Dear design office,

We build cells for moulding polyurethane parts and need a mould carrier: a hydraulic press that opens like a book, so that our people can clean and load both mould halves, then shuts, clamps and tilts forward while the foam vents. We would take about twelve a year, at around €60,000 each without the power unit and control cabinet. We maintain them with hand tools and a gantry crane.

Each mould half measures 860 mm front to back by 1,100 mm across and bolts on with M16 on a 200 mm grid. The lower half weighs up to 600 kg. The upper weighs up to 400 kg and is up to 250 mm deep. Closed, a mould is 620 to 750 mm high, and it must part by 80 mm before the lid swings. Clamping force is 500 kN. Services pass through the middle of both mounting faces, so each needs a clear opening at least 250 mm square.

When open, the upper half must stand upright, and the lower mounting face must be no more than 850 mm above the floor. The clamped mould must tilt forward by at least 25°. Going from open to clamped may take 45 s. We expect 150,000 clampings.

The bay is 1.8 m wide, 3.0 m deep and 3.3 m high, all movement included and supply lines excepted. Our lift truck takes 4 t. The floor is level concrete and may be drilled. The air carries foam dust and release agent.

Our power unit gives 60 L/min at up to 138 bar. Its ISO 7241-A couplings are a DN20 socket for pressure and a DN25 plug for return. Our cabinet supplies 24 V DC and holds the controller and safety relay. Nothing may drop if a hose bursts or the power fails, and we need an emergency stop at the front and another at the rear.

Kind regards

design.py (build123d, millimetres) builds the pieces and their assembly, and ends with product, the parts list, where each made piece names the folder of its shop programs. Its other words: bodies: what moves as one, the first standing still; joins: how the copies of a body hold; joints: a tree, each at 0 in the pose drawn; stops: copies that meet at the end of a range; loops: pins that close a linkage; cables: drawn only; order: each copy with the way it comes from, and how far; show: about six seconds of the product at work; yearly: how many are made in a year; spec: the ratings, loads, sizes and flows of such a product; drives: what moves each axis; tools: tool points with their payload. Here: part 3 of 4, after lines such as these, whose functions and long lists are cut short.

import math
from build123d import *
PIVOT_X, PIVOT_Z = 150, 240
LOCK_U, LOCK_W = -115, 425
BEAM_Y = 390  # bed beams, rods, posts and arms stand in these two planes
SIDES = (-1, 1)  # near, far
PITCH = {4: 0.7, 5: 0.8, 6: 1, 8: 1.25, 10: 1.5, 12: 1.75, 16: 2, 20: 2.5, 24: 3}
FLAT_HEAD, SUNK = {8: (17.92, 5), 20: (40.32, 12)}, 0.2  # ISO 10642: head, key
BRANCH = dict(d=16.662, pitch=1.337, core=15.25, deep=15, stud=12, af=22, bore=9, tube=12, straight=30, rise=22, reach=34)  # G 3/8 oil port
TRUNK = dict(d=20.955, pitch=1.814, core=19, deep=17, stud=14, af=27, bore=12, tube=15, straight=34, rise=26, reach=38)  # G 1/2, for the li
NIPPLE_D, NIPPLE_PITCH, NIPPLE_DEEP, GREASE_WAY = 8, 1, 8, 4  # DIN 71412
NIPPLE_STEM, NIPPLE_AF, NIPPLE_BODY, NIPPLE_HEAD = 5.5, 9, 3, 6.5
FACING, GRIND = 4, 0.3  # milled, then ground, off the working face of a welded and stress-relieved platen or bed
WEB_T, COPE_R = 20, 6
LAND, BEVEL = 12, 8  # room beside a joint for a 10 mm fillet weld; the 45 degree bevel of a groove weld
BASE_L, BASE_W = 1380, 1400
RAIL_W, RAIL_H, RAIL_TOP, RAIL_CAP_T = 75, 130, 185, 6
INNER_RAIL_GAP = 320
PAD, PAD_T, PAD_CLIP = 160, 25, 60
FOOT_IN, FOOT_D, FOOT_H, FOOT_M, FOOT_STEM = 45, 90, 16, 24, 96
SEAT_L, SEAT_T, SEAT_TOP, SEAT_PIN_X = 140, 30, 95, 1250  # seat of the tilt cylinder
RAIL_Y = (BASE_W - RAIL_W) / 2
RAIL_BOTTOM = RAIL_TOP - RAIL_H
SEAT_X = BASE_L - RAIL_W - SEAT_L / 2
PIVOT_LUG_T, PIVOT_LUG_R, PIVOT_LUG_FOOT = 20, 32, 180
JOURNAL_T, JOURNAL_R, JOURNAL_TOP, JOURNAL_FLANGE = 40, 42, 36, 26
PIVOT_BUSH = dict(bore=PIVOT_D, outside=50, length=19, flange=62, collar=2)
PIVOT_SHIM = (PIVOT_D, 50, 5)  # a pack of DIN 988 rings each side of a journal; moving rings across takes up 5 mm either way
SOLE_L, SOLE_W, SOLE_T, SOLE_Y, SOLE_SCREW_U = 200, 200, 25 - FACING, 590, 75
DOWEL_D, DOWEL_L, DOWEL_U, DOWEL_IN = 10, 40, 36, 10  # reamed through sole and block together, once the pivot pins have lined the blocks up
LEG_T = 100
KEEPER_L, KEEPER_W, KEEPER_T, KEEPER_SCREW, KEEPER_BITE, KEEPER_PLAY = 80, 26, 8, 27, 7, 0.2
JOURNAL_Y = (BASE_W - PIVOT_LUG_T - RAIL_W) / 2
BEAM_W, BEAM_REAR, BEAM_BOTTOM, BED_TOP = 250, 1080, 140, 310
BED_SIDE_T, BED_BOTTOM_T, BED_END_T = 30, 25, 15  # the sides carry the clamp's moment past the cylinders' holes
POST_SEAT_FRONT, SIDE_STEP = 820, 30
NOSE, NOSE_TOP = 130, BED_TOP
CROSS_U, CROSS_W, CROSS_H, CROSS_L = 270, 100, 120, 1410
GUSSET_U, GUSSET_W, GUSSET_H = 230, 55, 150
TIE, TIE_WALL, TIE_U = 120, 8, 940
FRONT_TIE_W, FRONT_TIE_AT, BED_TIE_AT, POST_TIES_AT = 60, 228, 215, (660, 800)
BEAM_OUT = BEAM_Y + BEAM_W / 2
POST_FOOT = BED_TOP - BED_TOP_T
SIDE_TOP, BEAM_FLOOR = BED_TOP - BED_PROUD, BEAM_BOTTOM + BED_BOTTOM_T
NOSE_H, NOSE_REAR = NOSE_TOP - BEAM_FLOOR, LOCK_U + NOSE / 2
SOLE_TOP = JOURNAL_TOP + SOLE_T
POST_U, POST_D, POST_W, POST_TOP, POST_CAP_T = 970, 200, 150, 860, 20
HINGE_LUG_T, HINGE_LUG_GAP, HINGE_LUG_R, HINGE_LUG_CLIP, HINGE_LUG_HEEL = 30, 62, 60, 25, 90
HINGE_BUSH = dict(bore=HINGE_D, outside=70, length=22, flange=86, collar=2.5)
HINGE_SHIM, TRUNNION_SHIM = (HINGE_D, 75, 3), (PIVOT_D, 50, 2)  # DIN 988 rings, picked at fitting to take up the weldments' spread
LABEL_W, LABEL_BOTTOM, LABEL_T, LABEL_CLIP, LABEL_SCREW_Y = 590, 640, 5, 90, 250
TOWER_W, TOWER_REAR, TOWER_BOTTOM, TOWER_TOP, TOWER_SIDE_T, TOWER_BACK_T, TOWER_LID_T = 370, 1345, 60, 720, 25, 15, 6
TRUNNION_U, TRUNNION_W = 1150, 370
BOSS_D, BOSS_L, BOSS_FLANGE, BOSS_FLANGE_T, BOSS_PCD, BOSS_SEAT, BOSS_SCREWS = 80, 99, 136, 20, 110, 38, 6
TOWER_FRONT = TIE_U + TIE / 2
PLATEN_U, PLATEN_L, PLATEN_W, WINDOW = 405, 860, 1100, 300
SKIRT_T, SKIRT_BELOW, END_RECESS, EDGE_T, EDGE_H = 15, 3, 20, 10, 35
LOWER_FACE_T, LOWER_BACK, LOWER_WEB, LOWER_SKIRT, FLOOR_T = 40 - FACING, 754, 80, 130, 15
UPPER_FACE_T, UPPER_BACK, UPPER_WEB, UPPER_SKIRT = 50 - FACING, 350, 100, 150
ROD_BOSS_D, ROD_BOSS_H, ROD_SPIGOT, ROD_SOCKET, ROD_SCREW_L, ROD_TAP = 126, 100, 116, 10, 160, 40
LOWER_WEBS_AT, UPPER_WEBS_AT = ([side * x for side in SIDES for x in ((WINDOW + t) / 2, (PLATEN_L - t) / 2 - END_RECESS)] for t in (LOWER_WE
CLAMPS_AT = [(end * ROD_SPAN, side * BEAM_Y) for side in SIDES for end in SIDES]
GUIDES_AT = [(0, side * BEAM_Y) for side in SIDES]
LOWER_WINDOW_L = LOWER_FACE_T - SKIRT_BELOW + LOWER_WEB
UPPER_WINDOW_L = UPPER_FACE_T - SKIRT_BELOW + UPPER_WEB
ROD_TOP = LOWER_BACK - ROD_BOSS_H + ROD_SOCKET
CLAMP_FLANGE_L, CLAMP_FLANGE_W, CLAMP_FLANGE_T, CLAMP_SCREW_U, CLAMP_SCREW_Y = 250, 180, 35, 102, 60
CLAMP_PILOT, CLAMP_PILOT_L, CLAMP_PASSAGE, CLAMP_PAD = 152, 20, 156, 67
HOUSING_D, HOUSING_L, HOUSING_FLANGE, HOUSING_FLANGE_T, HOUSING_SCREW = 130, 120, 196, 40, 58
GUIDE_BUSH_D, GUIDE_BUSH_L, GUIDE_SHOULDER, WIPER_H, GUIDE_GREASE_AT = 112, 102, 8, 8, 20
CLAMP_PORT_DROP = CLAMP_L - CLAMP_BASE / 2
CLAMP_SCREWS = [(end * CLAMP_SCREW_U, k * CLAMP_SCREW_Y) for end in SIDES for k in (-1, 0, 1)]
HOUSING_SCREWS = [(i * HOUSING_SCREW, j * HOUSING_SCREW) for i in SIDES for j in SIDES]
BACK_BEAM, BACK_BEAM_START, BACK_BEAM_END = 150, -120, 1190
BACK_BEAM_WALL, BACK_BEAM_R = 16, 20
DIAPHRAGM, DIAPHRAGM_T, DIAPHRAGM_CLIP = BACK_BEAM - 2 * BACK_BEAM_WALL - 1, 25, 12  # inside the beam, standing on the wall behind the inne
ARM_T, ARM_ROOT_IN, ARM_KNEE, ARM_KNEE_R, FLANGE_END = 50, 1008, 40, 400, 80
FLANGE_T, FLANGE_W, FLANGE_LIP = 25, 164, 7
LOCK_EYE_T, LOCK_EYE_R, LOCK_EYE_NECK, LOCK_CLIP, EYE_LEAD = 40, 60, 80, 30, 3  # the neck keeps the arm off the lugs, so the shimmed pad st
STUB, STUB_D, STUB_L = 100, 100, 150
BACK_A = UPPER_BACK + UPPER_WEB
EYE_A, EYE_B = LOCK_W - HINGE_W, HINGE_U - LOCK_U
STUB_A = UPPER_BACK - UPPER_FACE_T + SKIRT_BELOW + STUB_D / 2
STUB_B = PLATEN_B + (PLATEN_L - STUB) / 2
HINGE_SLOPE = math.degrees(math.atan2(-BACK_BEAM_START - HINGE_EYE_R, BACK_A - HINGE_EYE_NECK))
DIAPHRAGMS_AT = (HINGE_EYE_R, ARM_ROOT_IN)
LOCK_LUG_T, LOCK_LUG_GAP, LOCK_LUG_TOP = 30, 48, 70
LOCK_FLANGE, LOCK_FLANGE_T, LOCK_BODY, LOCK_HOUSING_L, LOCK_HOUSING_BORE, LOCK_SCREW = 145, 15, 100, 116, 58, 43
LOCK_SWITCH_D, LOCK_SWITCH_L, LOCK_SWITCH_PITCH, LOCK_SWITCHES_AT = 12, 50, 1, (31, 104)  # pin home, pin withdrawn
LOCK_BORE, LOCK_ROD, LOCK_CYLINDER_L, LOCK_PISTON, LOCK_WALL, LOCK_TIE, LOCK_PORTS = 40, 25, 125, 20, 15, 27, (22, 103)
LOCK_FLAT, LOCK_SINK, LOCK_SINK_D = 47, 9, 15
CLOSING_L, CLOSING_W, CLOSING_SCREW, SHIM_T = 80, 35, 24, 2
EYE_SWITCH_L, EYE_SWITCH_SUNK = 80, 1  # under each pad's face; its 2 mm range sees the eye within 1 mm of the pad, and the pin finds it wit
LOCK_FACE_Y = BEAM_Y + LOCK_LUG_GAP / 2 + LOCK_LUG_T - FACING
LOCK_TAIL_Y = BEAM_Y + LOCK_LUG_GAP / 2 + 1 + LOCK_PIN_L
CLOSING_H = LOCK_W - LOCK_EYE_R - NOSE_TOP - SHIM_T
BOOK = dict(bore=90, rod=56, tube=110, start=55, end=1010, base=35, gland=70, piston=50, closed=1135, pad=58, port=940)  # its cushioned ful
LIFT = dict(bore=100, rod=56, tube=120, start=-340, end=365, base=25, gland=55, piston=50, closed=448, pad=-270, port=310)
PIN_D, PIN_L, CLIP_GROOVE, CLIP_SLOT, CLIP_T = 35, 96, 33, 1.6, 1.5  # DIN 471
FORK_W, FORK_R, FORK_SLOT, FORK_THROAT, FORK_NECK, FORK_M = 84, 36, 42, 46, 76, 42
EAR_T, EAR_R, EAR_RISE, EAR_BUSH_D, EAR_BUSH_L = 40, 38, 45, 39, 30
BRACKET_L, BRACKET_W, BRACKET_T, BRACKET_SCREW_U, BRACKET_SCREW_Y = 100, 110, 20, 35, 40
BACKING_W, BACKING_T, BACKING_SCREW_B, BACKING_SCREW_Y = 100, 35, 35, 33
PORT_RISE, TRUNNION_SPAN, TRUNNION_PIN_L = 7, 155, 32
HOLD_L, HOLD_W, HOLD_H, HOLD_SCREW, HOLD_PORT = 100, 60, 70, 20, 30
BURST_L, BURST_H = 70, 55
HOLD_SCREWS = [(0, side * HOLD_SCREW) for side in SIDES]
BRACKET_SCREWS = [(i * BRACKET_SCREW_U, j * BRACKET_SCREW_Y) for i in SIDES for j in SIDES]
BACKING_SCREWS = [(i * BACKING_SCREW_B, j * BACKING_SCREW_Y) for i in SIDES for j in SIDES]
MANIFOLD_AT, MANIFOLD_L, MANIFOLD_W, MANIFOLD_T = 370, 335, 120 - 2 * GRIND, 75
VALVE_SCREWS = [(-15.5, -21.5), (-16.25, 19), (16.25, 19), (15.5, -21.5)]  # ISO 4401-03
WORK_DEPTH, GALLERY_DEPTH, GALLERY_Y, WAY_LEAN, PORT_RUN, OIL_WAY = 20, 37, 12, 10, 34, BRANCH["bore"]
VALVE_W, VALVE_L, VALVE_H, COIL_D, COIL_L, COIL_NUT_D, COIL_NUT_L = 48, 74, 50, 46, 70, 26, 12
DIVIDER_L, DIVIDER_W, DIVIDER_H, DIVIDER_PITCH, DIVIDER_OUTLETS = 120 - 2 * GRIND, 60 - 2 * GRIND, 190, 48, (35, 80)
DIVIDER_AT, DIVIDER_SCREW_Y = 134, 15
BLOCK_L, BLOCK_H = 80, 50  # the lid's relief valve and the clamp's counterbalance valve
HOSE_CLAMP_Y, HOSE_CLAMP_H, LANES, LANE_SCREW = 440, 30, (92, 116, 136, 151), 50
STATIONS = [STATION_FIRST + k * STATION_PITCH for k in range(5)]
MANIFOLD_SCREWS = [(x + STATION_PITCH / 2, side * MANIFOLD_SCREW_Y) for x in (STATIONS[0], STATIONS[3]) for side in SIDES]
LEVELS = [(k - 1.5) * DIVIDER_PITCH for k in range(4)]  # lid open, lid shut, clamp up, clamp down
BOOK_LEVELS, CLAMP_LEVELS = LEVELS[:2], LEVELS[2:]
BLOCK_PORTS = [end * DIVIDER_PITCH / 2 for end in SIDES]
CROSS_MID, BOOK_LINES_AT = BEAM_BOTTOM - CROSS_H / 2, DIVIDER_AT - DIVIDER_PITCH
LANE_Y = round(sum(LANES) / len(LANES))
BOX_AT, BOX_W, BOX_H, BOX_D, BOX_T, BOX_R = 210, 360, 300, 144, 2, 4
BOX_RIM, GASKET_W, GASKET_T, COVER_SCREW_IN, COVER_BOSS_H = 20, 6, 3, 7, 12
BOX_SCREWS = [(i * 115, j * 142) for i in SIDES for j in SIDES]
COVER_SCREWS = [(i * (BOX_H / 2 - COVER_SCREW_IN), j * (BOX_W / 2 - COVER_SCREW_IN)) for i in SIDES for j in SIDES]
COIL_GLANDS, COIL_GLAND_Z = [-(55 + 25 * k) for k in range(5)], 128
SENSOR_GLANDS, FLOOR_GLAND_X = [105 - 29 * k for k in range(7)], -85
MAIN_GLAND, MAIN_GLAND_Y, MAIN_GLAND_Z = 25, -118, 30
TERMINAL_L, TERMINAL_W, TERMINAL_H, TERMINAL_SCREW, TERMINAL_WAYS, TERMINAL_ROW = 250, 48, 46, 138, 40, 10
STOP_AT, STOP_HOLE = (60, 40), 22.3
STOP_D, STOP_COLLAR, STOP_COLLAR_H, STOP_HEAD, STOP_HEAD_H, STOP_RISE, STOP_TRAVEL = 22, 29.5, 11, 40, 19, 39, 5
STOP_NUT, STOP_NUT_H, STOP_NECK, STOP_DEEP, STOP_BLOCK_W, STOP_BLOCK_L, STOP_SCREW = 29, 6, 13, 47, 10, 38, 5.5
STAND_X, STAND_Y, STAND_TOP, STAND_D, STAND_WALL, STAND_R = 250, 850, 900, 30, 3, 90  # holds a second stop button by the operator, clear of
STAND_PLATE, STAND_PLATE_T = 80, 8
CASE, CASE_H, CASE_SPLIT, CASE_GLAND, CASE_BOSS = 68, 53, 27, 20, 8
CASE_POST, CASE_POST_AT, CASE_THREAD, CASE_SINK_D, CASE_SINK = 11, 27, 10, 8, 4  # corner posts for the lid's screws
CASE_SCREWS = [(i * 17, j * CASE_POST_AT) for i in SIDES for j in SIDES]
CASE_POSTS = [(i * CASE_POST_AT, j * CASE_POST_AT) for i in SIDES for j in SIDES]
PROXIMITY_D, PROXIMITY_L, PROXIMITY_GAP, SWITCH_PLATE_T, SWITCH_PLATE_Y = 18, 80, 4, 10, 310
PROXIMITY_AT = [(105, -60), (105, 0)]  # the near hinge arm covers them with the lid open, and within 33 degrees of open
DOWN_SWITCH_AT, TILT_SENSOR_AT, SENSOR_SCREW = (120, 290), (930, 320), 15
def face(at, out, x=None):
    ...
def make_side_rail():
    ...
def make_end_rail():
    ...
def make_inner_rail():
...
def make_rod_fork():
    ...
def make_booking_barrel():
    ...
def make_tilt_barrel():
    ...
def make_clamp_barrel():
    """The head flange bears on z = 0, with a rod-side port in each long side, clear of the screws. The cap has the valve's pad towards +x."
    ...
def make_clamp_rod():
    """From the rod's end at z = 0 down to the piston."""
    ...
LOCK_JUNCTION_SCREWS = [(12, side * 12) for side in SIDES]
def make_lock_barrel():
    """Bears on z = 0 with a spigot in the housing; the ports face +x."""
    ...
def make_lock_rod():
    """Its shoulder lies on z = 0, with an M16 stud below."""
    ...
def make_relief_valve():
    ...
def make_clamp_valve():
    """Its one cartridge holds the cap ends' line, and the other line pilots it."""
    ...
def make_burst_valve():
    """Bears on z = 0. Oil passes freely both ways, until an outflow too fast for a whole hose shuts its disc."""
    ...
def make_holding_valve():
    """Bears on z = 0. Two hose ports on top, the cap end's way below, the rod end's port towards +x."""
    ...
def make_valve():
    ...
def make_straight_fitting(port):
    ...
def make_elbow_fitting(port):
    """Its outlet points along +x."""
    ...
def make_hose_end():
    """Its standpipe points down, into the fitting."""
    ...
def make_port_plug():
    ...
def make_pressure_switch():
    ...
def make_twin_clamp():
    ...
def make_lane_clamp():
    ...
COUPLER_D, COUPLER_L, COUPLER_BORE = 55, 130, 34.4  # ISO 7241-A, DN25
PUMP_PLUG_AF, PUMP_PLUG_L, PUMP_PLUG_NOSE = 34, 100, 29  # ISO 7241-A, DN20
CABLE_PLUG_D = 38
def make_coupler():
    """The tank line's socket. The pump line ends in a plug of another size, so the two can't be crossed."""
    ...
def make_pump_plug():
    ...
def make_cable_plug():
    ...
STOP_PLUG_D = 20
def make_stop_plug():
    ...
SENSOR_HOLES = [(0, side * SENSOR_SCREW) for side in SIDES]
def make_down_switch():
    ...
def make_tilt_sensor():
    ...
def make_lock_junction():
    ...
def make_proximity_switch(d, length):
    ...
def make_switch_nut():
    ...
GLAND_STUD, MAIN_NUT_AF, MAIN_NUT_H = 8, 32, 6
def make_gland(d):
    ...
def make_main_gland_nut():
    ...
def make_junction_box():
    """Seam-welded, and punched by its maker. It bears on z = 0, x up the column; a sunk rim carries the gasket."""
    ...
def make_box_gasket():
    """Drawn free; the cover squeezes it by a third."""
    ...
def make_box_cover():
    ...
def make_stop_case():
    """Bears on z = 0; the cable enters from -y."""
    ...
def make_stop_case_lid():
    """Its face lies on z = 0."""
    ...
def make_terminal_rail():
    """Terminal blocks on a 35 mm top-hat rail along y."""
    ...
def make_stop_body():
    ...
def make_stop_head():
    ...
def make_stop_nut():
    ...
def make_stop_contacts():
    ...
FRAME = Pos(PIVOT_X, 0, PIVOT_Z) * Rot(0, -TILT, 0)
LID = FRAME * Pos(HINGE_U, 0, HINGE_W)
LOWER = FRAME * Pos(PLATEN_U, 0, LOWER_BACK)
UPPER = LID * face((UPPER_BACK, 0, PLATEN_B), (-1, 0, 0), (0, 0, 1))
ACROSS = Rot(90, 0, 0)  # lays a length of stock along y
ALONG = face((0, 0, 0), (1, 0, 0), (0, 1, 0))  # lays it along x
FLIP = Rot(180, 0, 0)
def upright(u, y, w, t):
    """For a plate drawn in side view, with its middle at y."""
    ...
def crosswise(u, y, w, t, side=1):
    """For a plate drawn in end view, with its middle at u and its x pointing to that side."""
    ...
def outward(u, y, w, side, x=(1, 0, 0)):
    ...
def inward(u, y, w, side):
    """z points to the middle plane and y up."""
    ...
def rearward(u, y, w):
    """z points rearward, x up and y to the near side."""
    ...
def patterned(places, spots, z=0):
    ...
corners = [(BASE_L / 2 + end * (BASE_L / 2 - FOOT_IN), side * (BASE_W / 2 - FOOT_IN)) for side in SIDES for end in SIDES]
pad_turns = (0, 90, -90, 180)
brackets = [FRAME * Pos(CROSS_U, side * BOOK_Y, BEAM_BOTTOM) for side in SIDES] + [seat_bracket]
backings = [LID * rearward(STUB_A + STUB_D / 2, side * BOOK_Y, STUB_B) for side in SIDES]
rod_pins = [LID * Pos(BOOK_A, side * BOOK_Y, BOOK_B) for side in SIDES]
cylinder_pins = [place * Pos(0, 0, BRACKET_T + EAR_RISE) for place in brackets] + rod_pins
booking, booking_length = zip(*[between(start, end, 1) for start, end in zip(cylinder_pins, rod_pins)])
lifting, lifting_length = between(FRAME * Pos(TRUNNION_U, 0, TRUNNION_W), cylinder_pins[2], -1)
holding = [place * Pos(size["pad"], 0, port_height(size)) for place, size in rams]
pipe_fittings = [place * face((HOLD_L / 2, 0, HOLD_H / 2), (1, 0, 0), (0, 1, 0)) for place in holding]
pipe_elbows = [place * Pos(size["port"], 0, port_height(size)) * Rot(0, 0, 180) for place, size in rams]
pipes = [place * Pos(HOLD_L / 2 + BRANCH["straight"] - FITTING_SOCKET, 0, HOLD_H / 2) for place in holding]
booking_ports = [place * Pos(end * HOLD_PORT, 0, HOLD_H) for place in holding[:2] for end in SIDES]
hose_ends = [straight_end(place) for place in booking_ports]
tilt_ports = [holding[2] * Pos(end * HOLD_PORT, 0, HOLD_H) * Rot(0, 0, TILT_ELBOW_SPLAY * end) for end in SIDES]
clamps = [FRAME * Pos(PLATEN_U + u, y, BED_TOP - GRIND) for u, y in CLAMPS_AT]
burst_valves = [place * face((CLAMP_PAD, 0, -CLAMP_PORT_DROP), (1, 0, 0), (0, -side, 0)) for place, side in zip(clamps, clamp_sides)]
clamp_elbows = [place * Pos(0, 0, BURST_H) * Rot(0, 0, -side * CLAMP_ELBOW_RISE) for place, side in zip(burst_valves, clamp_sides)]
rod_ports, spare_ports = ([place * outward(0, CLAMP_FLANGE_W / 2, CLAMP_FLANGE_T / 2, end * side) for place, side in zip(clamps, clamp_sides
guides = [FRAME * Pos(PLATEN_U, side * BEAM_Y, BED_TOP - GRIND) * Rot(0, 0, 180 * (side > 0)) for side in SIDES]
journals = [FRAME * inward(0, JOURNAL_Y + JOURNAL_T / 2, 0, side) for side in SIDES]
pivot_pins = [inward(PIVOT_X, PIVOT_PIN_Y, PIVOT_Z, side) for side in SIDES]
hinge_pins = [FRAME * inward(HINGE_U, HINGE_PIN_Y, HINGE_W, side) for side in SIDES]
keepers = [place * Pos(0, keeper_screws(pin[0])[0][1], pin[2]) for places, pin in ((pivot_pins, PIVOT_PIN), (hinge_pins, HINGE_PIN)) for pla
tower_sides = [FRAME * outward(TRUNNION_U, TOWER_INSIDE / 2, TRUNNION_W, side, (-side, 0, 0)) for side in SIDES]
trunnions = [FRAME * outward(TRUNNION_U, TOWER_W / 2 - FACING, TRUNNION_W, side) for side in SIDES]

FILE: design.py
lock_housings = [FRAME * outward(LOCK_U, LOCK_FACE_Y, LOCK_W, side, (0, 0, -1)) for side in SIDES]
lock_barrels = [place * Pos(0, 0, LOCK_HOUSING_L) for place in lock_housings]
lock_pins = [place * Pos(0, 0, LOCK_TAIL_Y - LOCK_FACE_Y) for place in lock_housings]
lock_ports = [place * face((LOCK_FLAT, 0, z), (1, 0, 0), (0, 0, 1)) for place in lock_barrels for z in LOCK_PORTS]
lock_switches = [place * face((LOCK_HOUSING_BORE / 2, 0, z), (1, 0, 0), (0, 1, 0)) for place in lock_housings for z in LOCK_SWITCHES_AT]
lock_junctions = [place * Pos(0, 0, LOCK_CYLINDER_L) for place in lock_barrels]
closing_pads = [FRAME * Pos(LOCK_U, side * BEAM_Y, NOSE_TOP + SHIM_T) for side in SIDES]
eye_switches = [place * Pos(0, 0, CLOSING_H - EYE_SWITCH_SUNK) * FLIP for place in closing_pads]

manifold = FRAME * rearward(TOWER_REAR, 0, MANIFOLD_AT)
valves = [manifold * Pos(x, 0, MANIFOLD_TOP) for x in STATIONS]
manifold_ports = {(x, -side): manifold * face((x, side * MANIFOLD_W / 2, MANIFOLD_TOP - depth), (0, side, 0), (0, 0, -1)) for x, side, depth, _ in SUPPLY_PORTS + WORK_PORTS}
manifold_elbows, large_elbows = ([manifold_ports[x, -side] for x, side, _, port in SUPPLY_PORTS + WORK_PORTS if port is size] for size in (BRANCH, TRUNK))
gallery_ends = [manifold * face((x, side * GALLERY_Y, MANIFOLD_TOP - GALLERY_DEPTH), (out, 0, 0)) for side in SIDES for x, out in ((0, -1), (MANIFOLD_L, 1))]
distributor = FRAME * Pos(CROSS_U + CROSS_W / 2, 0, DIVIDER_AT)
relief_valve, clamp_valve = (distributor * rearward(DIVIDER_L, 0, end * DIVIDER_PITCH) for end in SIDES)
pressure_switch = distributor * face((0, 0, CLAMP_LEVELS[0]), (-1, 0, 0), (0, 1, 0))
distributor_inlets = {z: distributor * rearward(DIVIDER_L + BLOCK_H, 0, z) * Rot(0, 0, 90) for z in LEVELS}
distributor_outlets = {(x, z, side): distributor * outward(x, DIVIDER_W / 2, z, side) for x, z in DIVIDER_WAYS for side in SIDES}
twin_clamps = [FRAME * rearward(CROSS_U + CROSS_W / 2, side * HOSE_CLAMP_Y, BOOK_LINES_AT) for side in SIDES]
lane_clamps = [FRAME * face((TIE_U, side * LANE_Y, BED_TIE_AT - TIE / 2), (0, 0, -1), (0, side, 0)) for side in SIDES]

box = FRAME * rearward(TOWER_REAR, 0, BOX_AT)
glands = [box * face((BOX_H / 2, y, COIL_GLAND_Z), (1, 0, 0), (0, 1, 0)) for y in COIL_GLANDS] + [box * Pos(FLOOR_GLAND_X, y) * FLIP for y in SENSOR_GLANDS]
main_gland = box * face((-BOX_H / 2, MAIN_GLAND_Y, MAIN_GLAND_Z), (-1, 0, 0), (0, 1, 0))
stand_plate = Pos(STAND_X, STAND_Y, STAND_TOP) * Rot(0, 0, 90)
stop_case = stand_plate * Pos(0, 0, STAND_PLATE_T)
case_gland = stop_case * face((0, -CASE / 2, CASE_SPLIT / 2), (0, -1, 0), (1, 0, 0))
stop_buttons = [box * Pos(*STOP_AT, BOX_D + BOX_T), stop_case * Pos(0, 0, CASE_H)]
down_switch = FRAME * outward(DOWN_SWITCH_AT[0], BEAM_OUT, DOWN_SWITCH_AT[1], -1, (0, 0, 1))
tilt_sensor = FRAME * outward(TILT_SENSOR_AT[0], BEAM_Y + POST_W / 2, TILT_SENSOR_AT[1], -1, (0, 0, 1))
proximities = [LID * inward(a, BEAM_Y - ARM_T / 2 - PROXIMITY_GAP, b, -1) for a, b in PROXIMITY_AT]
switch_plate_at = BEAM_Y - ARM_T / 2 - PROXIMITY_GAP - SWITCH_PLATE_Y
label = FRAME * crosswise(TIE_U - TIE / 2 - LABEL_T / 2, 0, LABEL_BOTTOM, LABEL_T, -1)
tower_lid = FRAME * Pos(TOWER_FRONT, 0, TOWER_TOP)

TRAIL_X = 2300  # the supply lines end on the floor, where the power unit and the cabinet take them
tank_coupler = Pos(TRAIL_X, 560, COUPLER_D / 2) * ALONG
pump_plug = Pos(TRAIL_X, 700, PUMP_PLUG_AF / 2) * ALONG
cable_plug = Pos(TRAIL_X, 840, CABLE_PLUG_D / 2) * ALONG
stop_plug = Pos(TRAIL_X, 980, STOP_PLUG_D / 2) * ALONG


def at(piece, places):
    return [place * piece for place in places]


if __name__ == "__main__":
    assembly = Compound(children=[
        *at(make_side_rail(), [face((BASE_L / 2, side * RAIL_Y, RAIL_TOP - RAIL_H / 2), (-side, 0, 0), (0, -side, 0)) for side in SIDES]),  # Side rail
        *at(make_end_rail(), [Pos(x, 0, RAIL_TOP - RAIL_H / 2) * ACROSS for x in (RAIL_W / 2, BASE_L - RAIL_W / 2)]),  # End rail
        *at(make_inner_rail(), [Pos(BASE_L / 2, side * (INNER_RAIL_GAP + RAIL_W) / 2, RAIL_TOP - RAIL_H / 2) * ALONG for side in SIDES]),  # Inner rail

        *at(make_rail_cap(), [Pos(x, side * RAIL_Y, RAIL_TOP - RAIL_H / 2) * ALONG for side in SIDES for x in (0, BASE_L - RAIL_CAP_T)]),  # Rail cap
        *at(make_foot_pad(), [Pos(x, y, RAIL_BOTTOM - PAD_T) * Rot(0, 0, turn) * Pos(-FOOT_IN, -FOOT_IN) for (x, y), turn in zip(corners, pad_turns)]),  # Foot pad
        Pos(SEAT_X, 0, SEAT_TOP - SEAT_T) * make_cylinder_seat(),  # Cylinder seat-1
        *at(make_outer_pivot_lug(), [upright(PIVOT_X, side * (BASE_W - PIVOT_LUG_T) / 2, PIVOT_Z, PIVOT_LUG_T) for side in SIDES]),  # Outer pivot lug
        *at(make_inner_pivot_lug(), [upright(PIVOT_X, side * (BASE_W / 2 - RAIL_W - PIVOT_LUG_T / 2), PIVOT_Z, PIVOT_LUG_T) for side in SIDES]),  # Inner pivot lug
        Pos(STAND_X, BASE_W / 2, RAIL_TOP - RAIL_H / 2) * make_stop_stand(),  # Stop stand-1
        stand_plate * make_stand_plate(),  # Stand plate-1
        *at(make_levelling_foot(), [Pos(x, y, 0) for x, y in corners]),  # Levelling foot
        *at(make_thin_nut(FOOT_M), [Pos(x, y, RAIL_BOTTOM - PAD_T - FOOT_M / 2) for x, y in corners]),  # Foot locknut
        *at(make_pivot_pin(), pivot_pins),  # Pivot pin
        *at(make_hinge_pin(), hinge_pins),  # Hinge pin
        *at(make_keeper(), keepers),  # Keeper
        *at(make_cap_screw(8, 20), patterned(keepers, [(end * KEEPER_SCREW, 0) for end in SIDES], KEEPER_T)),  # Keeper screw
        *at(make_grease_nipple(), [place * FLIP for place in pivot_pins + hinge_pins] + [place * Pos(0, 0, BOSS_FLANGE_T) for place in trunnions] + [place * outward(0, HOUSING_FLANGE / 2, GUIDE_GREASE_AT, 1) for place in guides]),  # Grease nipple
        *at(make_journal_block(), journals),  # Journal block
        *at(make_pivot_bush(), [FRAME * Pos(0, side * JOURNAL_Y, 0) * outward(0, JOURNAL_T / 2, 0, end) for side in SIDES for end in SIDES] + [place * Pos(0, 0, -BOSS_L) * FLIP for place in trunnions]),  # Pivot bush
        *at(make_shim_ring(*PIVOT_SHIM), [Pos(PIVOT_X, side * JOURNAL_Y, PIVOT_Z) * outward(0, JOURNAL_T / 2 + PIVOT_BUSH["collar"], 0, end) for side in SIDES for end in SIDES]),  # Pivot shim
        *at(make_cap_screw(16, 45), [FRAME * Pos(end * SOLE_SCREW_U, side * JOURNAL_Y, SOLE_TOP) for side in SIDES for end in SIDES]),  # Journal screw
        *at(make_dowel(), [FRAME * Pos(end * DOWEL_U, side * DOWEL_Y, SOLE_TOP - DOWEL_L) for side in SIDES for end in SIDES]),  # Journal dowel
        *at(make_sole_plate(), [FRAME * Pos(0, side * SOLE_Y, JOURNAL_TOP) * Rot(0, 0, 180 * (side < 0)) for side in SIDES]),  # Sole plate
        *at(make_leg(), [FRAME * crosswise(0, BEAM_OUT, SOLE_TOP, LEG_T, side) for side in SIDES]),  # Leg
        *at(make_bed_side(), [FRAME * upright(0, side * (BEAM_Y + end * (BEAM_W - BED_SIDE_T) / 2), BEAM_BOTTOM, BED_SIDE_T) for side in SIDES for end in SIDES]),  # Bed side
        *at(make_bed_top(), [FRAME * Pos(0, side * BEAM_Y, POST_FOOT) for side in SIDES]),  # Bed top
        *at(make_bed_bottom(), [FRAME * Pos(0, side * BEAM_Y, BEAM_BOTTOM) for side in SIDES]),  # Bed bottom
        *at(make_bed_front(), [FRAME * crosswise(NOSE_REAR + BED_SIDE_T / 2, BEAM_Y, BEAM_FLOOR, BED_SIDE_T, side) for side in SIDES]),  # Bed front
        *at(make_bed_end(), [FRAME * crosswise(BEAM_REAR - LAND - BED_END_T / 2, BEAM_Y, BEAM_FLOOR, BED_END_T, side) for side in SIDES]),  # Bed end
        *at(make_post_seat(), [FRAME * Pos((POST_SEAT_FRONT + BEAM_REAR) / 2, side * BEAM_Y, POST_FOOT - BED_SIDE_T) for side in SIDES]),  # Post seat
        *at(make_nose(), [FRAME * Pos(LOCK_U, side * BEAM_Y, NOSE_TOP - NOSE_H / 2) * Rot(0, 0, 180 * (side > 0)) for side in SIDES]),  # Nose
        *at(make_inner_lock_lug(), [FRAME * upright(LOCK_U, side * (BEAM_Y - (LOCK_LUG_GAP + LOCK_LUG_T) / 2), LOCK_W, LOCK_LUG_T) for side in SIDES]),  # Inner lock lug
        *at(make_outer_lock_lug(), [FRAME * outward(LOCK_U, BEAM_Y + LOCK_LUG_GAP / 2, LOCK_W, side, (-side, 0, 0)) for side in SIDES]),  # Outer lock lug
        *at(make_lug_bush(), [FRAME * Pos(LOCK_U, side * BEAM_Y, LOCK_W) * outward(0, LOCK_LUG_GAP / 2, 0, end * side) for side in SIDES for end in SIDES]),  # Lug bush
        FRAME * Pos(CROSS_U, 0, CROSS_MID) * ACROSS * make_cross_bar(),  # Cross bar-1
        *at(make_gusset(), [FRAME * crosswise(GUSSET_U, BEAM_OUT, BEAM_BOTTOM, WEB_T, side) for side in SIDES]),  # Gusset
        FRAME * Pos(0, 0, FRONT_TIE_AT) * ACROSS * make_front_tie(),  # Front tie-1
        FRAME * Pos(TIE_U, 0, BED_TIE_AT) * ACROSS * make_bed_tie(),  # Bed tie-1
        *at(make_post(), [FRAME * Pos(POST_U, side * BEAM_Y, (POST_FOOT + POST_TOP) / 2) for side in SIDES]),  # Post
        *at(make_post_tie(), [FRAME * Pos(TIE_U, 0, w) * ACROSS for w in POST_TIES_AT]),  # Post tie
        *at(make_post_cap(), [FRAME * Pos(POST_U, side * BEAM_Y, POST_TOP) for side in SIDES]),  # Post cap
        *at(make_outer_hinge_lug(), [LID * upright(0, side * (BEAM_Y + (HINGE_LUG_GAP + HINGE_LUG_T) / 2), 0, HINGE_LUG_T) for side in SIDES]),  # Outer hinge lug
        *at(make_inner_hinge_lug(), [LID * upright(0, side * (BEAM_Y - (HINGE_LUG_GAP + HINGE_LUG_T) / 2), 0, HINGE_LUG_T) for side in SIDES]),  # Inner hinge lug
        LID * upright(0, SWITCH_PLATE_T / 2 - SWITCH_PLATE_Y, 0, SWITCH_PLATE_T) * make_switch_plate(),  # Switch plate-1
        label * make_label_panel(),  # Label panel-1
        *at(make_button_screw(6, 12), patterned([label], LABEL_HOLES, LABEL_T)),  # Label screw
        tower_sides[0] * make_tower_side(),  # Tower side-1
        tower_sides[1] * make_far_tower_side(),  # Far tower side-1
        FRAME * rearward(TOWER_REAR - TOWER_BACK_T, 0, 0) * make_tower_back(),  # Tower back-1
        tower_lid * make_tower_lid(),  # Tower lid-1
        *at(make_button_screw(6, 16), patterned([tower_lid], TOWER_LID_HOLES, TOWER_LID_T)),  # Tower lid screw
        *at(make_trunnion_boss(), trunnions),  # Trunnion boss
        *at(make_cap_screw(12, 40), patterned(trunnions, BOSS_HOLES, BOSS_FLANGE_T)),  # Trunnion screw
        *at(make_shim_ring(*TRUNNION_SHIM), [FRAME * outward(TRUNNION_U, TRUNNION_SPAN / 2, TRUNNION_W, side) for side in SIDES]),  # Trunnion shim
        *at(make_clamp_barrel(), clamps),  # Clamp cylinder barrel
        *at(make_clamp_rod(), [FRAME * Pos(PLATEN_U + u, y, ROD_TOP) for u, y in CLAMPS_AT]),  # Clamp cylinder rod
        *at(make_cap_screw(16, 60), patterned(clamps, CLAMP_SCREWS, CLAMP_FLANGE_T)),  # Clamp flange screw
        *at(make_burst_valve(), burst_valves),  # Burst valve
        *at(make_cap_screw(8, 65), patterned(burst_valves, HOLD_SCREWS, BURST_H)),  # Burst valve screw
        *at(make_guide_housing(), guides),  # Guide housing
        *at(make_guide_bush(), patterned(guides, [(0, 0)], HOUSING_FLANGE_T - HOUSING_L + GUIDE_SHOULDER)),  # Guide bush
        *at(make_wiper(), patterned(guides, [(0, 0)], HOUSING_FLANGE_T - HOUSING_L + GUIDE_SHOULDER + GUIDE_BUSH_L)),  # Wiper
        *at(make_cap_screw(16, 65), patterned(guides, HOUSING_SCREWS, HOUSING_FLANGE_T)),  # Guide housing screw
        *at(make_guide_rod(), [FRAME * Pos(PLATEN_U, y, ROD_TOP) for _, y in GUIDES_AT]),  # Guide rod
        LOWER * make_lower_face(),  # Lower face-1
        *at(make_edge_bar(), [place * Pos(end * (PLATEN_L - EDGE_T) / 2, 0, t - SKIRT_BELOW - EDGE_H / 2) * ACROSS for place, t in ((LOWER, LOWER_FACE_T), (UPPER, UPPER_FACE_T)) for end in SIDES]),  # Edge bar
        *at(make_lower_web(), [LOWER * Pos(u, 0, -LOWER_WEB / 2) * ACROSS for u in LOWER_WEBS_AT]),  # Lower web
        LOWER * Pos(0, 0, LOWER_FACE_T - SKIRT_BELOW - LOWER_WINDOW_L / 2) * make_lower_window(),  # Lower window-1
        *at(make_lower_skirt(), [LOWER * Pos(0, side * (PLATEN_W - SKIRT_T) / 2, LOWER_FACE_T - SKIRT_BELOW - LOWER_SKIRT / 2) * ALONG for side in SIDES]),  # Lower skirt
        LOWER * Pos(0, 0, -LOWER_WEB - FLOOR_T) * make_platen_floor(),  # Platen floor-1
        *at(make_clamp_boss(), patterned([LOWER], CLAMPS_AT, -ROD_BOSS_H)),  # Clamp boss
        *at(make_guide_boss(), patterned([LOWER], GUIDES_AT, -ROD_BOSS_H)),  # Guide boss
        *at(make_flat_screw(20, ROD_SCREW_L), patterned([LOWER], CLAMPS_AT + GUIDES_AT, LOWER_FACE_T - GRIND - SUNK)),  # Rod screw
        UPPER * make_upper_face(),  # Upper face-1
        *at(make_upper_web(), [UPPER * Pos(u, 0, -UPPER_WEB / 2) * ACROSS for u in UPPER_WEBS_AT]),  # Upper web
        UPPER * Pos(0, 0, UPPER_FACE_T - SKIRT_BELOW - UPPER_WINDOW_L / 2) * make_upper_window(),  # Upper window-1
        *at(make_upper_skirt(), [UPPER * Pos(0, side * (PLATEN_W - SKIRT_T) / 2, UPPER_FACE_T - SKIRT_BELOW - UPPER_SKIRT / 2) * ALONG for side in SIDES]),  # Upper skirt
        *at(make_back_beam(), [LID * Pos(BACK_A + BACK_BEAM / 2, side * BEAM_Y, (BACK_BEAM_START + BACK_BEAM_END) / 2) * Rot(0, 0, 180 * (side < 0)) for side in SIDES]),  # Back beam
        *at(make_diaphragm(), [LID * face((BACK_A + BACK_BEAM_WALL + DIAPHRAGM / 2, side * BEAM_Y, b), (0, 0, end), (1, 0, 0)) for side in SIDES for end, b in zip(SIDES, DIAPHRAGMS_AT)]),  # Diaphragm
        *at(make_lock_arm(), [LID * upright(0, side * BEAM_Y, 0, ARM_T) for side in SIDES]),  # Lock arm
        *at(make_lock_flange(), [LID * Pos(BACK_A, side * BEAM_Y, BACK_BEAM_END) for side in SIDES]),  # Lock flange
        *at(make_eye_bush(), [LID * upright(EYE_A, side * BEAM_Y, EYE_B, LOCK_EYE_T) for side in SIDES]),  # Eye bush
        *at(make_hinge_arm(), [LID * upright(0, side * BEAM_Y, 0, ARM_T) for side in SIDES]),  # Hinge arm
        *at(make_beam_cap(), [LID * Pos(BACK_A, side * BEAM_Y, BACK_BEAM_START - FLANGE_T) for side in SIDES]),  # Beam cap
        *at(make_hinge_flange(), [LID * Pos(BACK_A, side * BEAM_Y, BACK_BEAM_START) * Rot(0, HINGE_SLOPE, 0) * Pos(0, 0, -FLANGE_T) for side in SIDES]),  # Hinge flange
        *at(make_hinge_bush(), [LID * Pos(0, side * BEAM_Y, 0) * outward(0, ARM_T / 2, 0, end) for side in SIDES for end in SIDES]),  # Hinge bush
        *at(make_shim_ring(*HINGE_SHIM), [LID * Pos(0, side * BEAM_Y, 0) * outward(0, ARM_T / 2 + HINGE_BUSH["collar"], 0, end) for side in SIDES for end in SIDES]),  # Hinge shim
        *at(make_stub(), [LID * outward(STUB_A, (PLATEN_W + STUB_L) / 2, STUB_B, side) for side in SIDES]),  # Stub
        *at(make_rod_backing(), backings),  # Rod backing
        *at(make_rod_ear(), [place * upright(0, 0, 0, EAR_T) for place in rod_pins]),  # Rod ear
        *at(make_bracket_base(), brackets),  # Bracket base
        *at(make_bracket_ear(), [place * upright(0, 0, 0, EAR_T) for place in cylinder_pins[:3]]),  # Bracket ear
        *at(make_cap_screw(12, 40), patterned(brackets, BRACKET_SCREWS, BRACKET_T)),  # Bracket screw
        *at(make_cap_screw(12, 55), patterned(backings, BACKING_SCREWS, BACKING_T)),  # Rod bracket screw
        *at(make_ear_bush(), [place * upright(0, 0, 0, EAR_BUSH_L) for place in cylinder_pins]),  # Ear bush
        *at(make_cylinder_pin(), [place * ACROSS for place in cylinder_pins]),  # Cylinder pin
        *at(make_circlip(), [place * outward(0, CLIP_SEAT + (CLIP_SLOT - CLIP_T) / 2, 0, end) for place in cylinder_pins for end in SIDES]),  # Circlip
        *at(make_booking_barrel(), booking),  # Booking cylinder barrel
        *at(piston_rod(BOOK), [place * Pos(length - BOOK["closed"], 0, 0) for place, length in zip(booking, booking_length)]),  # Booking cylinder rod
        lifting * make_tilt_barrel(),  # Tilt cylinder barrel-1
        lifting * Pos(lifting_length - LIFT["closed"], 0, 0) * piston_rod(LIFT),  # Tilt cylinder rod-1
        *at(make_rod_fork(), [place * Pos(length, 0, 0) for place, length in zip((*booking, lifting), (*booking_length, lifting_length))]),  # Rod fork
        *at(make_holding_valve(), holding),  # Holding valve
        *at(make_cap_screw(8, 80), patterned(holding, HOLD_SCREWS, HOLD_H)),  # Holding valve screw
        *at(make_booking_pipe(), pipes[:2]),  # Booking pipe
        pipes[2] * make_tilt_pipe(),  # Tilt pipe-1
        *at(make_straight_fitting(BRANCH), pipe_fittings + booking_ports + list(distributor_outlets.values()) + lock_ports + rod_ports),  # Straight fitting
        *at(make_straight_fitting(TRUNK), distributor_inlets.values()),  # Large straight fitting
        *at(make_elbow_fitting(BRANCH), pipe_elbows + tilt_ports + clamp_elbows + manifold_elbows),  # Elbow fitting
        *at(make_elbow_fitting(TRUNK), large_elbows),  # Large elbow fitting
        *at(make_hose_end(), hose_ends),  # Hose end
        *at(make_shim(), [place * Pos(0, 0, -SHIM_T) for place in closing_pads]),  # Shim
        *at(make_closing_pad(), closing_pads),  # Closing pad
        *at(make_proximity_switch(LOCK_SWITCH_D, EYE_SWITCH_L), eye_switches),  # Eye switch
        *at(make_thin_nut(LOCK_SWITCH_D), [place * FLIP for place in closing_pads]),  # Eye switch nut
        *at(make_flat_screw(8, 70), patterned(closing_pads, [(end * CLOSING_SCREW, 0) for end in SIDES], CLOSING_H - SUNK)),  # Closing pad screw
        *at(make_lock_housing(), lock_housings),  # Lock housing
        *at(make_cap_screw(10, 35), patterned(lock_housings, LOCK_SCREWS, LOCK_FLANGE_T)),  # Lock housing screw
        *at(make_lock_barrel(), lock_barrels),  # Lock cylinder barrel
        *at(make_lock_rod(), lock_pins),  # Lock cylinder rod
        *at(make_lock_pin(), lock_pins),  # Lock pin
        *at(make_cap_screw(8, 130), patterned(lock_barrels, LOCK_TIES, LOCK_CYLINDER_L - LOCK_SINK)),  # Lock cylinder screw
        *at(make_proximity_switch(LOCK_SWITCH_D, LOCK_SWITCH_L), lock_switches),  # Lock switch
        *at(make_thin_nut(LOCK_SWITCH_D), [place * Pos(0, 0, LOCK_FLAT - LOCK_HOUSING_BORE / 2) for place in lock_switches]),  # Lock switch nut
        *at(make_lock_junction(), lock_junctions),  # Lock junction
        down_switch * make_down_switch(),  # Platen switch-1
        tilt_sensor * make_tilt_sensor(),  # Tilt sensor-1
        *at(make_cap_screw(5, 25), patterned(lock_junctions, LOCK_JUNCTION_SCREWS, 17) + patterned([down_switch, tilt_sensor], SENSOR_HOLES, 17)),  # Sensor screw
        *at(make_proximity_switch(PROXIMITY_D, PROXIMITY_L), proximities),  # Lid switch
        *at(make_switch_nut(), [place * Pos(0, 0, switch_plate_at + z) for place in proximities for z in (-4, SWITCH_PLATE_T)]),  # Lid switch nut
        manifold * make_manifold(),  # Manifold-1
        *at(make_port_plug(), gallery_ends + spare_ports),  # Port plug
        *at(make_flat_screw(8, 90), patterned([manifold], MANIFOLD_SCREWS, MANIFOLD_TOP - SUNK)),  # Manifold screw
        *at(make_valve(), [valves[4], valves[1]]),  # Lock valve
        *at(make_valve(), valves[2:4]),  # Valve
        valves[0] * make_valve(),  # Tilt valve-1
        *at(make_cap_screw(5, 50), patterned(valves, VALVE_SCREWS, VALVE_H - 8)),  # Valve screw
        distributor * make_distributor(),  # Distributor-1
        *at(make_cap_screw(10, 120), [FRAME * face((CROSS_U - CROSS_W / 2, side * DIVIDER_SCREW_Y, BOOK_LINES_AT), (-1, 0, 0)) for side in SIDES]),  # Distributor screw
        relief_valve * make_relief_valve(),  # Relief valve-1
        *at(make_cap_screw(8, 60), patterned([relief_valve], HOLD_SCREWS, BLOCK_H)),  # Relief valve screw
        clamp_valve * make_clamp_valve(),  # Clamp valve-1
        *at(make_cap_screw(8, 60), patterned([clamp_valve], HOLD_SCREWS, BLOCK_H)),  # Clamp valve screw
        pressure_switch * make_pressure_switch(),  # Pressure switch-1
        *at(make_twin_clamp(), twin_clamps),  # Twin hose clamp
        *at(make_lane_clamp(), lane_clamps),  # Fourfold hose clamp
        *at(make_cap_screw(6, 40), patterned(twin_clamps, [(0, 0)], HOSE_CLAMP_H) + patterned(lane_clamps, [(end * LANE_SCREW, 0) for end in SIDES], HOSE_CLAMP_H)),  # Hose clamp screw
        box * make_junction_box(),  # Junction box-1
        box * Pos(0, 0, BOX_D - BOX_T) * make_box_gasket(),  # Box gasket-1
        *at(make_cap_screw(8, 16), patterned([box], BOX_SCREWS, BOX_T)),  # Box screw
        box * Pos(0, 0, BOX_T) * make_terminal_rail(),  # Terminal rail-1
        *at(make_button_screw(6, 16), patterned([box], [(0, side * TERMINAL_SCREW) for side in SIDES], BOX_T + 1.5)),  # Terminal rail screw

        *at(make_gland(12), glands),  # Cable gland
        *at(make_thin_nut(12), [place * Pos(0, 0, -BOX_T) * FLIP for place in glands]),  # Gland nut
        main_gland * make_gland(MAIN_GLAND),  # Main gland-1
        main_gland * Pos(0, 0, -BOX_T) * FLIP * make_main_gland_nut(),  # Main gland nut-1
        box * Pos(0, 0, BOX_D) * make_box_cover(),  # Box cover-1
        *at(make_button_screw(5, 10), patterned([box], COVER_SCREWS, BOX_D + BOX_T)),  # Cover screw
        stop_case * make_stop_case(),  # Stop case-1
        *at(make_cap_screw(4, 10), patterned([stop_case], CASE_SCREWS, BOX_T)),  # Stop case screw
        case_gland * make_gland(CASE_GLAND),  # Stop case gland-1
        stop_buttons[1] * make_stop_case_lid(),  # Stop case lid-1
        *at(make_cap_screw(4, 30), patterned([stop_buttons[1]], CASE_POSTS, -CASE_SINK)),  # Stop lid screw
        *at(make_stop_body(), stop_buttons),  # Stop button body
        *at(make_stop_head(), stop_buttons),  # Stop button head
        *at(make_stop_nut(), stop_buttons),  # Stop button nut
        *at(make_stop_contacts(), stop_buttons),  # Stop button contacts
        tank_coupler * make_coupler(),  # Hose coupler-1
        pump_plug * make_pump_plug(),  # Pump plug-1
        cable_plug * make_cable_plug(),  # Cable plug-1
        stop_plug * make_stop_plug(),  # Stop plug-1
    ])


# ---------------------------------------------------------------- product

PAINT, BLACK, DARK = "#d9dee6 paint", "black paint", "blackened steel"
S355 = "structural steel S355"
LOCK_PIN_STEEL, BRONZE = "case-hardening steel 16MnCr5", "phosphor bronze"


def made(names, material, finish, **more):
    return {name: {"folder": name.lower().replace(" ", "_"), "material": material, "finish": finish, **more} for name in names}


def bought(what, finish, grams, threads=(), material="steel"):
    return {"bought": what, "material": material, "finish": finish, "grams": grams, **({"threads": list(threads)} if threads else {})}


def thread(male, d, start, end, pitch=None):
    return {"male": male, "d": d, "pitch": pitch or PITCH[d], "from": list(start), "to": list(end)}


def port_thread(mouth, out, port=BRANCH):
    return thread(False, port["d"], mouth, Vector(mouth) - Vector(out) * (port["stud"] + 1), port["pitch"])


def stud_thread(port=BRANCH):
    return [thread(True, port["d"], (0, 0, 0), (0, 0, -port["stud"]), port["pitch"])]


def gland_thread(d):
    return [thread(True, d, (0, 0, 0), (0, 0, -GLAND_STUD), 1.5)]


def barrel_threads(size):
    top = port_height(size)
    return [port_thread((size["port"], 0, top), (0, 0, 1))] + [thread(False, 8, (size["pad"], side * HOLD_SCREW, top), (size["pad"], side * HOLD_SCREW, top - 14)) for side in SIDES]


def rod_thread(size):
    return [thread(True, FORK_M, (size["closed"] - FORK_NECK, 0, 0), (size["closed"] - FORK_THROAT - 2, 0, 0), 2)]


HOLD_THREADS = [port_thread((end * HOLD_PORT, 0, HOLD_H), (0, 0, 1)) for end in SIDES] + [port_thread((HOLD_L / 2, 0, HOLD_H / 2), (1, 0, 0))]
BLOCK_THREADS = [port_thread((x, 0, BLOCK_H), (0, 0, 1), TRUNK) for x in BLOCK_PORTS]
CLAMP_THREADS = [
    *[port_thread((0, side * CLAMP_FLANGE_W / 2, CLAMP_FLANGE_T / 2), (0, side, 0)) for side in SIDES],
    *[thread(False, 8, (CLAMP_PAD, 0, z), (CLAMP_PAD - 14, 0, z)) for z in (-CLAMP_PORT_DROP - HOLD_SCREW, -CLAMP_PORT_DROP + HOLD_SCREW)]]
BOOK_CYLINDER = "hydraulic cylinder 90/56 x 800, cushioned at the rod end, cap fork for a 35 mm pin, valve pad, 160 bar"
TILT_CYLINDER = "hydraulic cylinder 100/56 x 575, cushioned at both ends, middle trunnion, valve pad, 160 bar"
CLAMP_CYLINDER = "hydraulic cylinder 125/90 x 300, piloted head flange, valve pad, rod tapped M20, 160 bar"
LOCK_CYLINDER = "compact hydraulic cylinder 40/25 x 75, 160 bar"
VALVE = "hydraulic directional valve 4/3, centre with P shut and A, B to tank, ISO 4401-03, 80 L/min, two coils 24 V DC 30 W, 315 bar"
TILT_VALVE = "hydraulic soft-shift directional valve 4/3, spool damped to 0.4 s on and off, centre with P shut and A, B to tank, ISO 4401-03, 60 L/min, two coils 24 V DC 30 W, 315 bar"
LOCK_VALVE = "hydraulic directional valve 4/2, detented in both positions, ISO 4401-03, two coils 24 V DC 30 W, 315 bar"
BOX = "steel junction box 360 x 300 x 145, seam-welded, IP66, with screwed cover and foam gasket"
STOP_CASE = "push-button enclosure 68 x 68 x 53, one 22 mm hole, M20 entry, IP65"
STOP = "emergency stop button 22 mm, 40 mm head, twist release, 2 NC"
LID_SWITCH = "inductive proximity switch M18 x 1, flush, 8 mm range, 24 V DC, with two nuts"

pieces = {
    **made(["Side rail", "End rail", "Inner rail", "Rail cap", "Foot pad", "Cylinder seat", "Outer pivot lug", "Inner pivot lug", "Journal block", "Sole plate", "Leg",
            "Bed side", "Bed bottom", "Bed front", "Bed end", "Post seat", "Nose", "Inner lock lug", "Outer lock lug", "Cross bar", "Gusset", "Front tie", "Bed tie",
            "Post", "Post tie", "Post cap", "Outer hinge lug", "Inner hinge lug", "Switch plate", "Label panel", "Tower side", "Far tower side", "Tower back", "Tower lid", "Trunnion boss", "Guide housing",
            "Edge bar", "Lower web", "Lower window", "Lower skirt", "Platen floor", "Clamp boss", "Guide boss", "Upper web", "Upper window", "Upper skirt",
            "Back beam", "Lock arm", "Diaphragm", "Lock flange", "Hinge arm", "Beam cap", "Hinge flange", "Stub", "Bracket base", "Bracket ear", "Manifold", "Distributor"], S355, PAINT),
    **made(["Lower face", "Upper face", "Bed top", "Keeper", "Lock housing"], S355, DARK),
    **made(["Rod backing", "Rod ear"], S355, BLACK),
    **made(["Stop stand", "Stand plate"], "mild steel S235", PAINT),
    **made(["Shim"], "steel DC01", "steel"),
    **made(["Closing pad"], "steel C45", DARK),
    **made(["Guide rod"], "hardened shaft steel", DARK),
    **made(["Hinge pin"], "alloy steel 42CrMo4", DARK),
    **made(["Pivot pin", "Cylinder pin"], "alloy steel 42CrMo4", "steel"),
    **made(["Lock pin", "Lug bush", "Eye bush"], LOCK_PIN_STEEL, "steel"),
    **made(["Pivot bush", "Hinge bush", "Guide bush"], BRONZE, "bronze"),
    **made(["Booking pipe", "Tilt pipe"], "mild steel S235", "zinc steel"),
    "Levelling foot": bought("machine levelling foot M24 x 80, steel base 90, 2500 kg", "brass", 1300, [thread(True, FOOT_M, (0, 0, FOOT_H), (0, 0, FOOT_STEM))]),
    "Foot locknut": {"bought": "ISO4035 M24", "finish": "brass"},
    "Booking cylinder barrel": bought(BOOK_CYLINDER, BLACK, 31000, barrel_threads(BOOK)),
    "Booking cylinder rod": bought(BOOK_CYLINDER, "chrome", 21000, rod_thread(BOOK)),
    "Tilt cylinder barrel": bought(TILT_CYLINDER, BLACK, 29000, barrel_threads(LIFT)),
    "Tilt cylinder rod": bought(TILT_CYLINDER, "chrome", 16000, rod_thread(LIFT)),
    "Rod fork": bought("rod clevis M42 x 2 for a 35 mm pin", BLACK, 2700, [thread(False, FORK_M, (-FORK_NECK, 0, 0), (-FORK_THROAT, 0, 0), 2)]),
    "Clamp cylinder barrel": bought(CLAMP_CYLINDER, BLACK, 36000, CLAMP_THREADS),
    "Clamp cylinder rod": bought(CLAMP_CYLINDER, "chrome", 27000, [thread(False, 20, (0, 0, 0), (0, 0, -ROD_TAP))]),
    "Lock cylinder barrel": bought(LOCK_CYLINDER, BLACK, 6300, [port_thread((LOCK_FLAT, 0, z), (1, 0, 0)) for z in LOCK_PORTS]
                                   + [thread(False, 5, (x, y, LOCK_CYLINDER_L), (x, y, LOCK_CYLINDER_L - 10)) for x, y in LOCK_JUNCTION_SCREWS]),
    "Lock cylinder rod": bought(LOCK_CYLINDER, "chrome", 600, [thread(True, 16, (0, 0, 0), (0, 0, -20))]),
    "Holding valve": bought("dual counterbalance valve with damped pilots, flange mounted, G 3/8, 40 L/min, 210 bar", "aluminium", 1400, HOLD_THREADS, "aluminium"),
    "Clamp valve": bought("counterbalance valve with free reverse flow, steel body, flange mounted, G 1/2, 80 L/min, 210 bar", "zinc steel", 1800, BLOCK_THREADS),
    "Burst valve": bought("hose burst valve in a steel body, flange mounted, G 3/8, shuts at 25 L/min, 350 bar", DARK, 1700, [port_thread((0, 0, BURST_H), (0, 0, 1))]),
    "Relief valve": bought("dual cross-port relief valve, flange mounted, G 1/2, 80 L/min, set and sealed at 88 bar", "zinc steel", 1900, BLOCK_THREADS),
    "Valve": bought(VALVE, PAINT, 1950),
    "Tilt valve": bought(TILT_VALVE, PAINT, 1950),
    "Lock valve": bought(LOCK_VALVE, PAINT, 1950),
    "Straight fitting": bought("straight stud fitting G 3/8 with soft seal, cutting ring for 12 mm tube, 315 bar", "zinc steel", 70, stud_thread()),
    "Elbow fitting": bought("adjustable stud elbow G 3/8 with soft seal, cutting ring for 12 mm tube, 315 bar", "zinc steel", 130, stud_thread()),
    "Large straight fitting": bought("straight stud fitting G 1/2 with soft seal, cutting ring for 15 mm tube, 315 bar", "zinc steel", 120, stud_thread(TRUNK)),
    "Large elbow fitting": bought("adjustable stud elbow G 1/2 with soft seal, cutting ring for 15 mm tube, 315 bar", "zinc steel", 210, stud_thread(TRUNK)),
    "Hose end": bought("crimped hose end DN12 with a 12 mm standpipe, yellow zinc, 210 bar", "brass", 85),
    "Port plug": bought("screw plug G 3/8 with soft seal, hexagon socket 8, 400 bar", "zinc steel", 25, stud_thread()),
    "Pressure switch": bought("pressure switch G 3/8, 20 to 160 bar, 24 V DC", "stainless steel", 140, stud_thread()),
    "Twin hose clamp": bought("twin hose clamp, 2 x 20 mm", "black plastic", 50, material="pp"),
    "Fourfold hose clamp": bought("multi-line hose clamp, 2 x 20 and 2 x 10 mm", "black plastic", 85, material="pp"),
    "Hose coupler": bought("hydraulic quick coupler ISO 7241-A, female half, DN25, 230 bar", "zinc steel", 950),
    "Pump plug": bought("hydraulic quick coupler ISO 7241-A, male half, DN20, 250 bar", "zinc steel", 380),
    "Cable plug": bought("keyed circular cable plug, 37 poles, 24 V DC 10 A", "grey plastic", 130, material="pa6"),
    "Stop plug": bought("keyed cable plug M12, 5 poles, 24 V DC 4 A", "black plastic", 22, material="pa6"),
    "Hinge shim": bought("support ring DIN 988, 60 x 75 x 3", "steel", 37),
    "Pivot shim": bought("pack of shim rings DIN 988, 40 x 50 x 5 in all, in steps of 0.5", "steel", 27),
    "Trunnion shim": bought("shim ring DIN 988, 40 x 50 x 2", "steel", 11),
    "Wiper": bought("rod wiper 100 x 112 x 8, steel case, polyurethane lip", "black rubber", 45, material="rubber"),
    "Ear bush": bought("wrapped composite bush 35 x 39 x 30", "tin-plated steel", 52, material="mild steel strip with sintered bronze and PTFE lining"),
    "Circlip": {**bought("shaft circlip DIN 471 35 x 1.5, groove 33 x 1.6", "blackened spring steel", 4, material="spring steel"), "flexible": True},
    "Grease nipple": bought("grease nipple M8x1, DIN 71412 A, straight", "zinc steel", 4.4, [thread(True, NIPPLE_D, (0, 0, -NIPPLE_STEM), (0, 0, 0), NIPPLE_PITCH)]),
    "Lock switch": bought("inductive proximity switch M12 x 1, flush, 2 mm range, 24 V DC", "nickel", 30, [thread(True, LOCK_SWITCH_D, (0, 0, 0), (0, 0, LOCK_SWITCH_L - 8), LOCK_SWITCH_PITCH)], "brass"),
    "Eye switch": bought("inductive proximity switch M12 x 1, long body, flush, 2 mm range, 24 V DC", "nickel", 45, [thread(True, LOCK_SWITCH_D, (0, 0, 0), (0, 0, EYE_SWITCH_L - 8), LOCK_SWITCH_PITCH)], "brass"),
    "Lock junction": bought("potted junction block for three sensors, 24 V DC", "#3c4654 plastic", 130, material="pa6"),
    "Platen switch": bought("inductive block proximity switch, 20 mm range, 24 V DC", "grey plastic", 220, material="pa6"),
    "Tilt sensor": bought("inclination sensor 0 to 45 degrees, 4 to 20 mA, 24 V DC", "grey plastic", 120, material="pa6"),
    "Lid switch": bought(LID_SWITCH, "nickel", 70, [thread(True, PROXIMITY_D, (0, 0, 0), (0, 0, PROXIMITY_L - 8), 1)], "brass"),
    "Lid switch nut": bought("thin nut M18 x 1 for sensors", "nickel", 8, [thread(False, PROXIMITY_D, (0, 0, 0), (0, 0, 4), 1)], "brass"),
    "Junction box": bought(BOX, PAINT, 4900, [thread(False, 5, (x, y, BOX_D), (x, y, BOX_D - COVER_BOSS_H + 3)) for x, y in COVER_SCREWS]),
    "Box cover": bought(BOX, PAINT, 1700),
    "Box gasket": bought(BOX, "black rubber", 8, material="foam"),
    "Terminal rail": bought("terminal blocks on a 35 mm DIN rail, 40 ways, 2.5 mm2, 24 A", "grey plastic", 480, material="pa6"),
    "Stop case": bought(STOP_CASE, "grey plastic", 35, [thread(False, CASE_GLAND, (0, -CASE / 2, CASE_SPLIT / 2), (0, CASE_BOSS - CASE / 2, CASE_SPLIT / 2), 1.5),
                                                        *[thread(False, 4, (x, y, CASE_SPLIT), (x, y, CASE_SPLIT - CASE_THREAD)) for x, y in CASE_POSTS]], "abs"),
    "Stop case lid": bought(STOP_CASE, "yellow plastic", 25, material="abs"),
    "Stop button body": bought(STOP, "black plastic", 14, [thread(True, STOP_D, (0, 0, -STOP_NECK), (0, 0, -0.5), 1.5)], "pa6"),
    "Stop button head": bought(STOP, "red plastic", 14, material="pa6"),
    "Stop button nut": bought(STOP, "grey plastic", 4, [thread(False, STOP_D, (0, 0, -BOX_T), (0, 0, -BOX_T - STOP_NUT_H), 1.5)], "pa6"),
    "Stop button contacts": bought(STOP, "grey plastic", 28, material="pa6"),
    "Cable gland": {"bought": "GLAND M12"},
    "Gland nut": {"bought": "ISO4035 M12x1.5"},
    "Main gland": bought("cable gland M25 x 1.5, cable 9 to 17 mm, nylon, IP68", "grey plastic", 18, gland_thread(MAIN_GLAND), "pa6"),
    "Main gland nut": bought("gland locknut M25 x 1.5, nylon", "grey plastic", 3, [thread(False, MAIN_GLAND, (0, 0, 0), (0, 0, MAIN_NUT_H), 1.5)], "pa6"),
    "Stop case gland": bought("cable gland M20 x 1.5, cable 7 to 13 mm, nylon, IP68", "grey plastic", 12, gland_thread(CASE_GLAND), "pa6"),
    "Lock switch nut": {"bought": "ISO4035 M12x1"},
    "Eye switch nut": {"bought": "ISO4035 M12x1"},
    "Journal dowel": {"bought": "ISO2338 10x40"},
    **{name: {"bought": "ISO4762 " + size, "finish": DARK} for name, size in {
        "Keeper screw": "M8x20", "Journal screw": "M16x45", "Clamp flange screw": "M16x60", "Guide housing screw": "M16x65",
        "Bracket screw": "M12x40", "Rod bracket screw": "M12x55", "Holding valve screw": "M8x80", "Lock housing screw": "M10x35", "Lock cylinder screw": "M8x130",
        "Sensor screw": "M5x25", "Valve screw": "M5x50", "Distributor screw": "M10x120", "Hose clamp screw": "M6x40", "Box screw": "M8x16",
        "Relief valve screw": "M8x60", "Clamp valve screw": "M8x60", "Burst valve screw": "M8x65", "Stop case screw": "M4x10", "Stop lid screw": "M4x30"}.items()},
    "Trunnion screw": {"bought": "ISO4762 M12x40", "finish": "zinc steel"},
    "Closing pad screw": {"bought": "ISO10642 M8x70"},
    "Manifold screw": {"bought": "ISO10642 M8x90"},
    "Rod screw": bought("countersunk socket screw M20 x 160, class 10.9", "zinc steel", 420, [thread(True, 20, (0, 0, -ROD_SCREW_L + 52), (0, 0, -ROD_SCREW_L))]),
    **{name: {"bought": "ISO7380 " + size} for name, size in {"Label screw": "M6x12", "Tower lid screw": "M6x16", "Terminal rail screw": "M6x16", "Cover screw": "M5x10"}.items()},
}


def copies(name, *numbers):
    return [f"{name}-{k}" for k in numbers]


def every(counts):
    return [f"{name}-{k}" for name, count in counts.items() for k in (count if isinstance(count, (range, tuple)) else range(1, count + 1))]


def ram_ports(k):
    """The hose fittings of booking cylinder 1 or 2, or of the tilt cylinder, 3."""
    return copies("Straight fitting", 2 * k + 2, 2 * k + 3) if k < 3 else copies("Elbow fitting", 4, 5)


def ram_parts(k):
    """What rides on its barrel."""
    return [f"Holding valve-{k}", f"Straight fitting-{k}", f"Elbow fitting-{k}", *copies("Holding valve screw", 2 * k - 1, 2 * k), *ram_ports(k)]


def pinned(k):
    return [f"Cylinder pin-{k}", *copies("Circlip", 2 * k - 1, 2 * k)]


DIVIDER_FITTINGS = range(8, 8 + len(distributor_outlets))
LOCK_FITTINGS = range(DIVIDER_FITTINGS.stop, DIVIDER_FITTINGS.stop + len(lock_ports))
ROD_FITTINGS = range(LOCK_FITTINGS.stop, LOCK_FITTINGS.stop + len(rod_ports))
CLAMP_ELBOWS = range(6, 6 + len(clamps))
MANIFOLD_ELBOWS = range(CLAMP_ELBOWS.stop, CLAMP_ELBOWS.stop + len(manifold_elbows))

bodies = {
    "base": ["End rail-1"],
